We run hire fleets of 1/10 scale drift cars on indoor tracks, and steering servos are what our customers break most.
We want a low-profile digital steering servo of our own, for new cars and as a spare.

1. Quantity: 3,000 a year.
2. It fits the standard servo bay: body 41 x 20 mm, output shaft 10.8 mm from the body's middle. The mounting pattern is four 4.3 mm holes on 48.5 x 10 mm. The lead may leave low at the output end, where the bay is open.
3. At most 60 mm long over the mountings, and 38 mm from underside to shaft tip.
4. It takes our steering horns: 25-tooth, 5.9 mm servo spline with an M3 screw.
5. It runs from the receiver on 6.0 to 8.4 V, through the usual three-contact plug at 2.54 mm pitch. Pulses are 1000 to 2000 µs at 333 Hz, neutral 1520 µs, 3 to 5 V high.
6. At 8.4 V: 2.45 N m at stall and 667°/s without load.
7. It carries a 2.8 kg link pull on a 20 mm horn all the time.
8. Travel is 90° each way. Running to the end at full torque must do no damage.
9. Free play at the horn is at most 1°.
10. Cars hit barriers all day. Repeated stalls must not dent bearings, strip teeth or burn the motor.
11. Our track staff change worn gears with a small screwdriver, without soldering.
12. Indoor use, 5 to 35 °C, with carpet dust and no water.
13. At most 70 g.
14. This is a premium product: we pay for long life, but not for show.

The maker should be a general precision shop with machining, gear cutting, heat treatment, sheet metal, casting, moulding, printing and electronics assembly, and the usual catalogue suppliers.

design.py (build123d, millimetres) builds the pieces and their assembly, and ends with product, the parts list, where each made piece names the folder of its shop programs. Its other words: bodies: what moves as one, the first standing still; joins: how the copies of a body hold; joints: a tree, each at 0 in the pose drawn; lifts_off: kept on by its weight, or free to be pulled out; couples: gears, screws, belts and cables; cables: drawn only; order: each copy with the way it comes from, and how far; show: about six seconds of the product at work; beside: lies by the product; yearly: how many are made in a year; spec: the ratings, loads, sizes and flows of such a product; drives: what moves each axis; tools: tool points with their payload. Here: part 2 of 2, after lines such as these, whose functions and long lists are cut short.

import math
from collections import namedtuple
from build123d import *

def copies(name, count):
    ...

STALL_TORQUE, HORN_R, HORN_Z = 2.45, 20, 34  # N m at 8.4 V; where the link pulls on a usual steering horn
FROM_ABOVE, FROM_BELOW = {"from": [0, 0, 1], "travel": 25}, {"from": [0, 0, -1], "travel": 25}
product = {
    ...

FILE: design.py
    "order": [  # screws go in with threadlocker, gears with grease
        {"put": ["Middle case-1"]},
        {"put": ["Potentiometer-1", "Sensor shaft-1"], **FROM_BELOW},
        {"put": copies("Sensor screw", 2), **FROM_BELOW},
        {"group": "motor", "steps": [{"put": ["Motor stator-1", "Motor rotor-1"]}, {"put": ["Motor pinion-1"], **FROM_ABOVE}]},
        # All soldering is done on the bench. The board then turns the motor to its screws, and the unit comes out again as one.
        {"group": "inner unit", "steps": [{"put": ["Control board-1"]}, {"put": ["Sensor socket-1"], **FROM_ABOVE}, {"put": ["@motor"], **FROM_ABOVE},
                                          {"put": ["Grommet-1", "Plug-1"], **FROM_ABOVE},  # on the lead
                                          {"put": ["Sensor plug-1"], **FROM_ABOVE}]},
        {"put": ["@inner unit"], **FROM_BELOW},
        {"put": copies("Motor screw", 2), **FROM_ABOVE},
        {"put": ["Short pin-1", "Short pin-2", "Long pin-1"], **FROM_ABOVE},
        {"group": "base", "steps": [{"put": ["Bottom cover-1"]}, {"put": ["Insulating sheet-1"], **FROM_ABOVE}]},
        {"put": ["@base"], **FROM_BELOW},
        {"put": copies("Bottom screw", 4), **FROM_BELOW},
        {"group": "output", "steps": [{"put": ["Output gear-1"]}, {"put": ["Lower bearing inner ring-1", "Lower bearing outer ring-1"], **FROM_BELOW}]},
        {"put": ["@output"], **FROM_ABOVE},
        {"group": "gear 3", "steps": [{"put": ["Last pinion-1"]}, {"put": ["Third wheel-1"], **FROM_ABOVE}]},
        {"put": ["@gear 3"], **FROM_ABOVE},
        {"group": "gear 1", "steps": [{"put": ["First wheel-1"]}, {"put": ["Pinion-1"], **FROM_ABOVE}]},
        {"put": ["@gear 1"], **FROM_ABOVE},
        {"group": "gear 2", "steps": [{"put": ["Pinion-2"]}, {"put": ["Second wheel-1"], **FROM_ABOVE}]},
        {"put": ["@gear 2"], **FROM_ABOVE},
        {"put": ["Upper bearing inner ring-1", "Upper bearing outer ring-1"], **FROM_ABOVE},
        {"put": ["O-ring-1"], **FROM_ABOVE},
        {"put": ["Top cover-1"], **FROM_ABOVE},  # laid down here; the factory puts it on the deck and drives its screws
        {"put": copies("Top screw", 4), **FROM_ABOVE},
    ],
    "show": [{"move": {"output": 90}, "seconds": 1.5}, {"move": {"output": -90}, "seconds": 2.5}, {"move": {"output": 45}, "seconds": 1.3}, {"move": {"output": 0}, "seconds": 0.7}],
    "spec": {
        "grams": 65,  # with the top cover
        "volts": 8.4,
        "mates": [["Output gear-1", "M3"]],
        "loads": [{"joint": "output", "newton_metres": STALL_TORQUE}],
    },
}
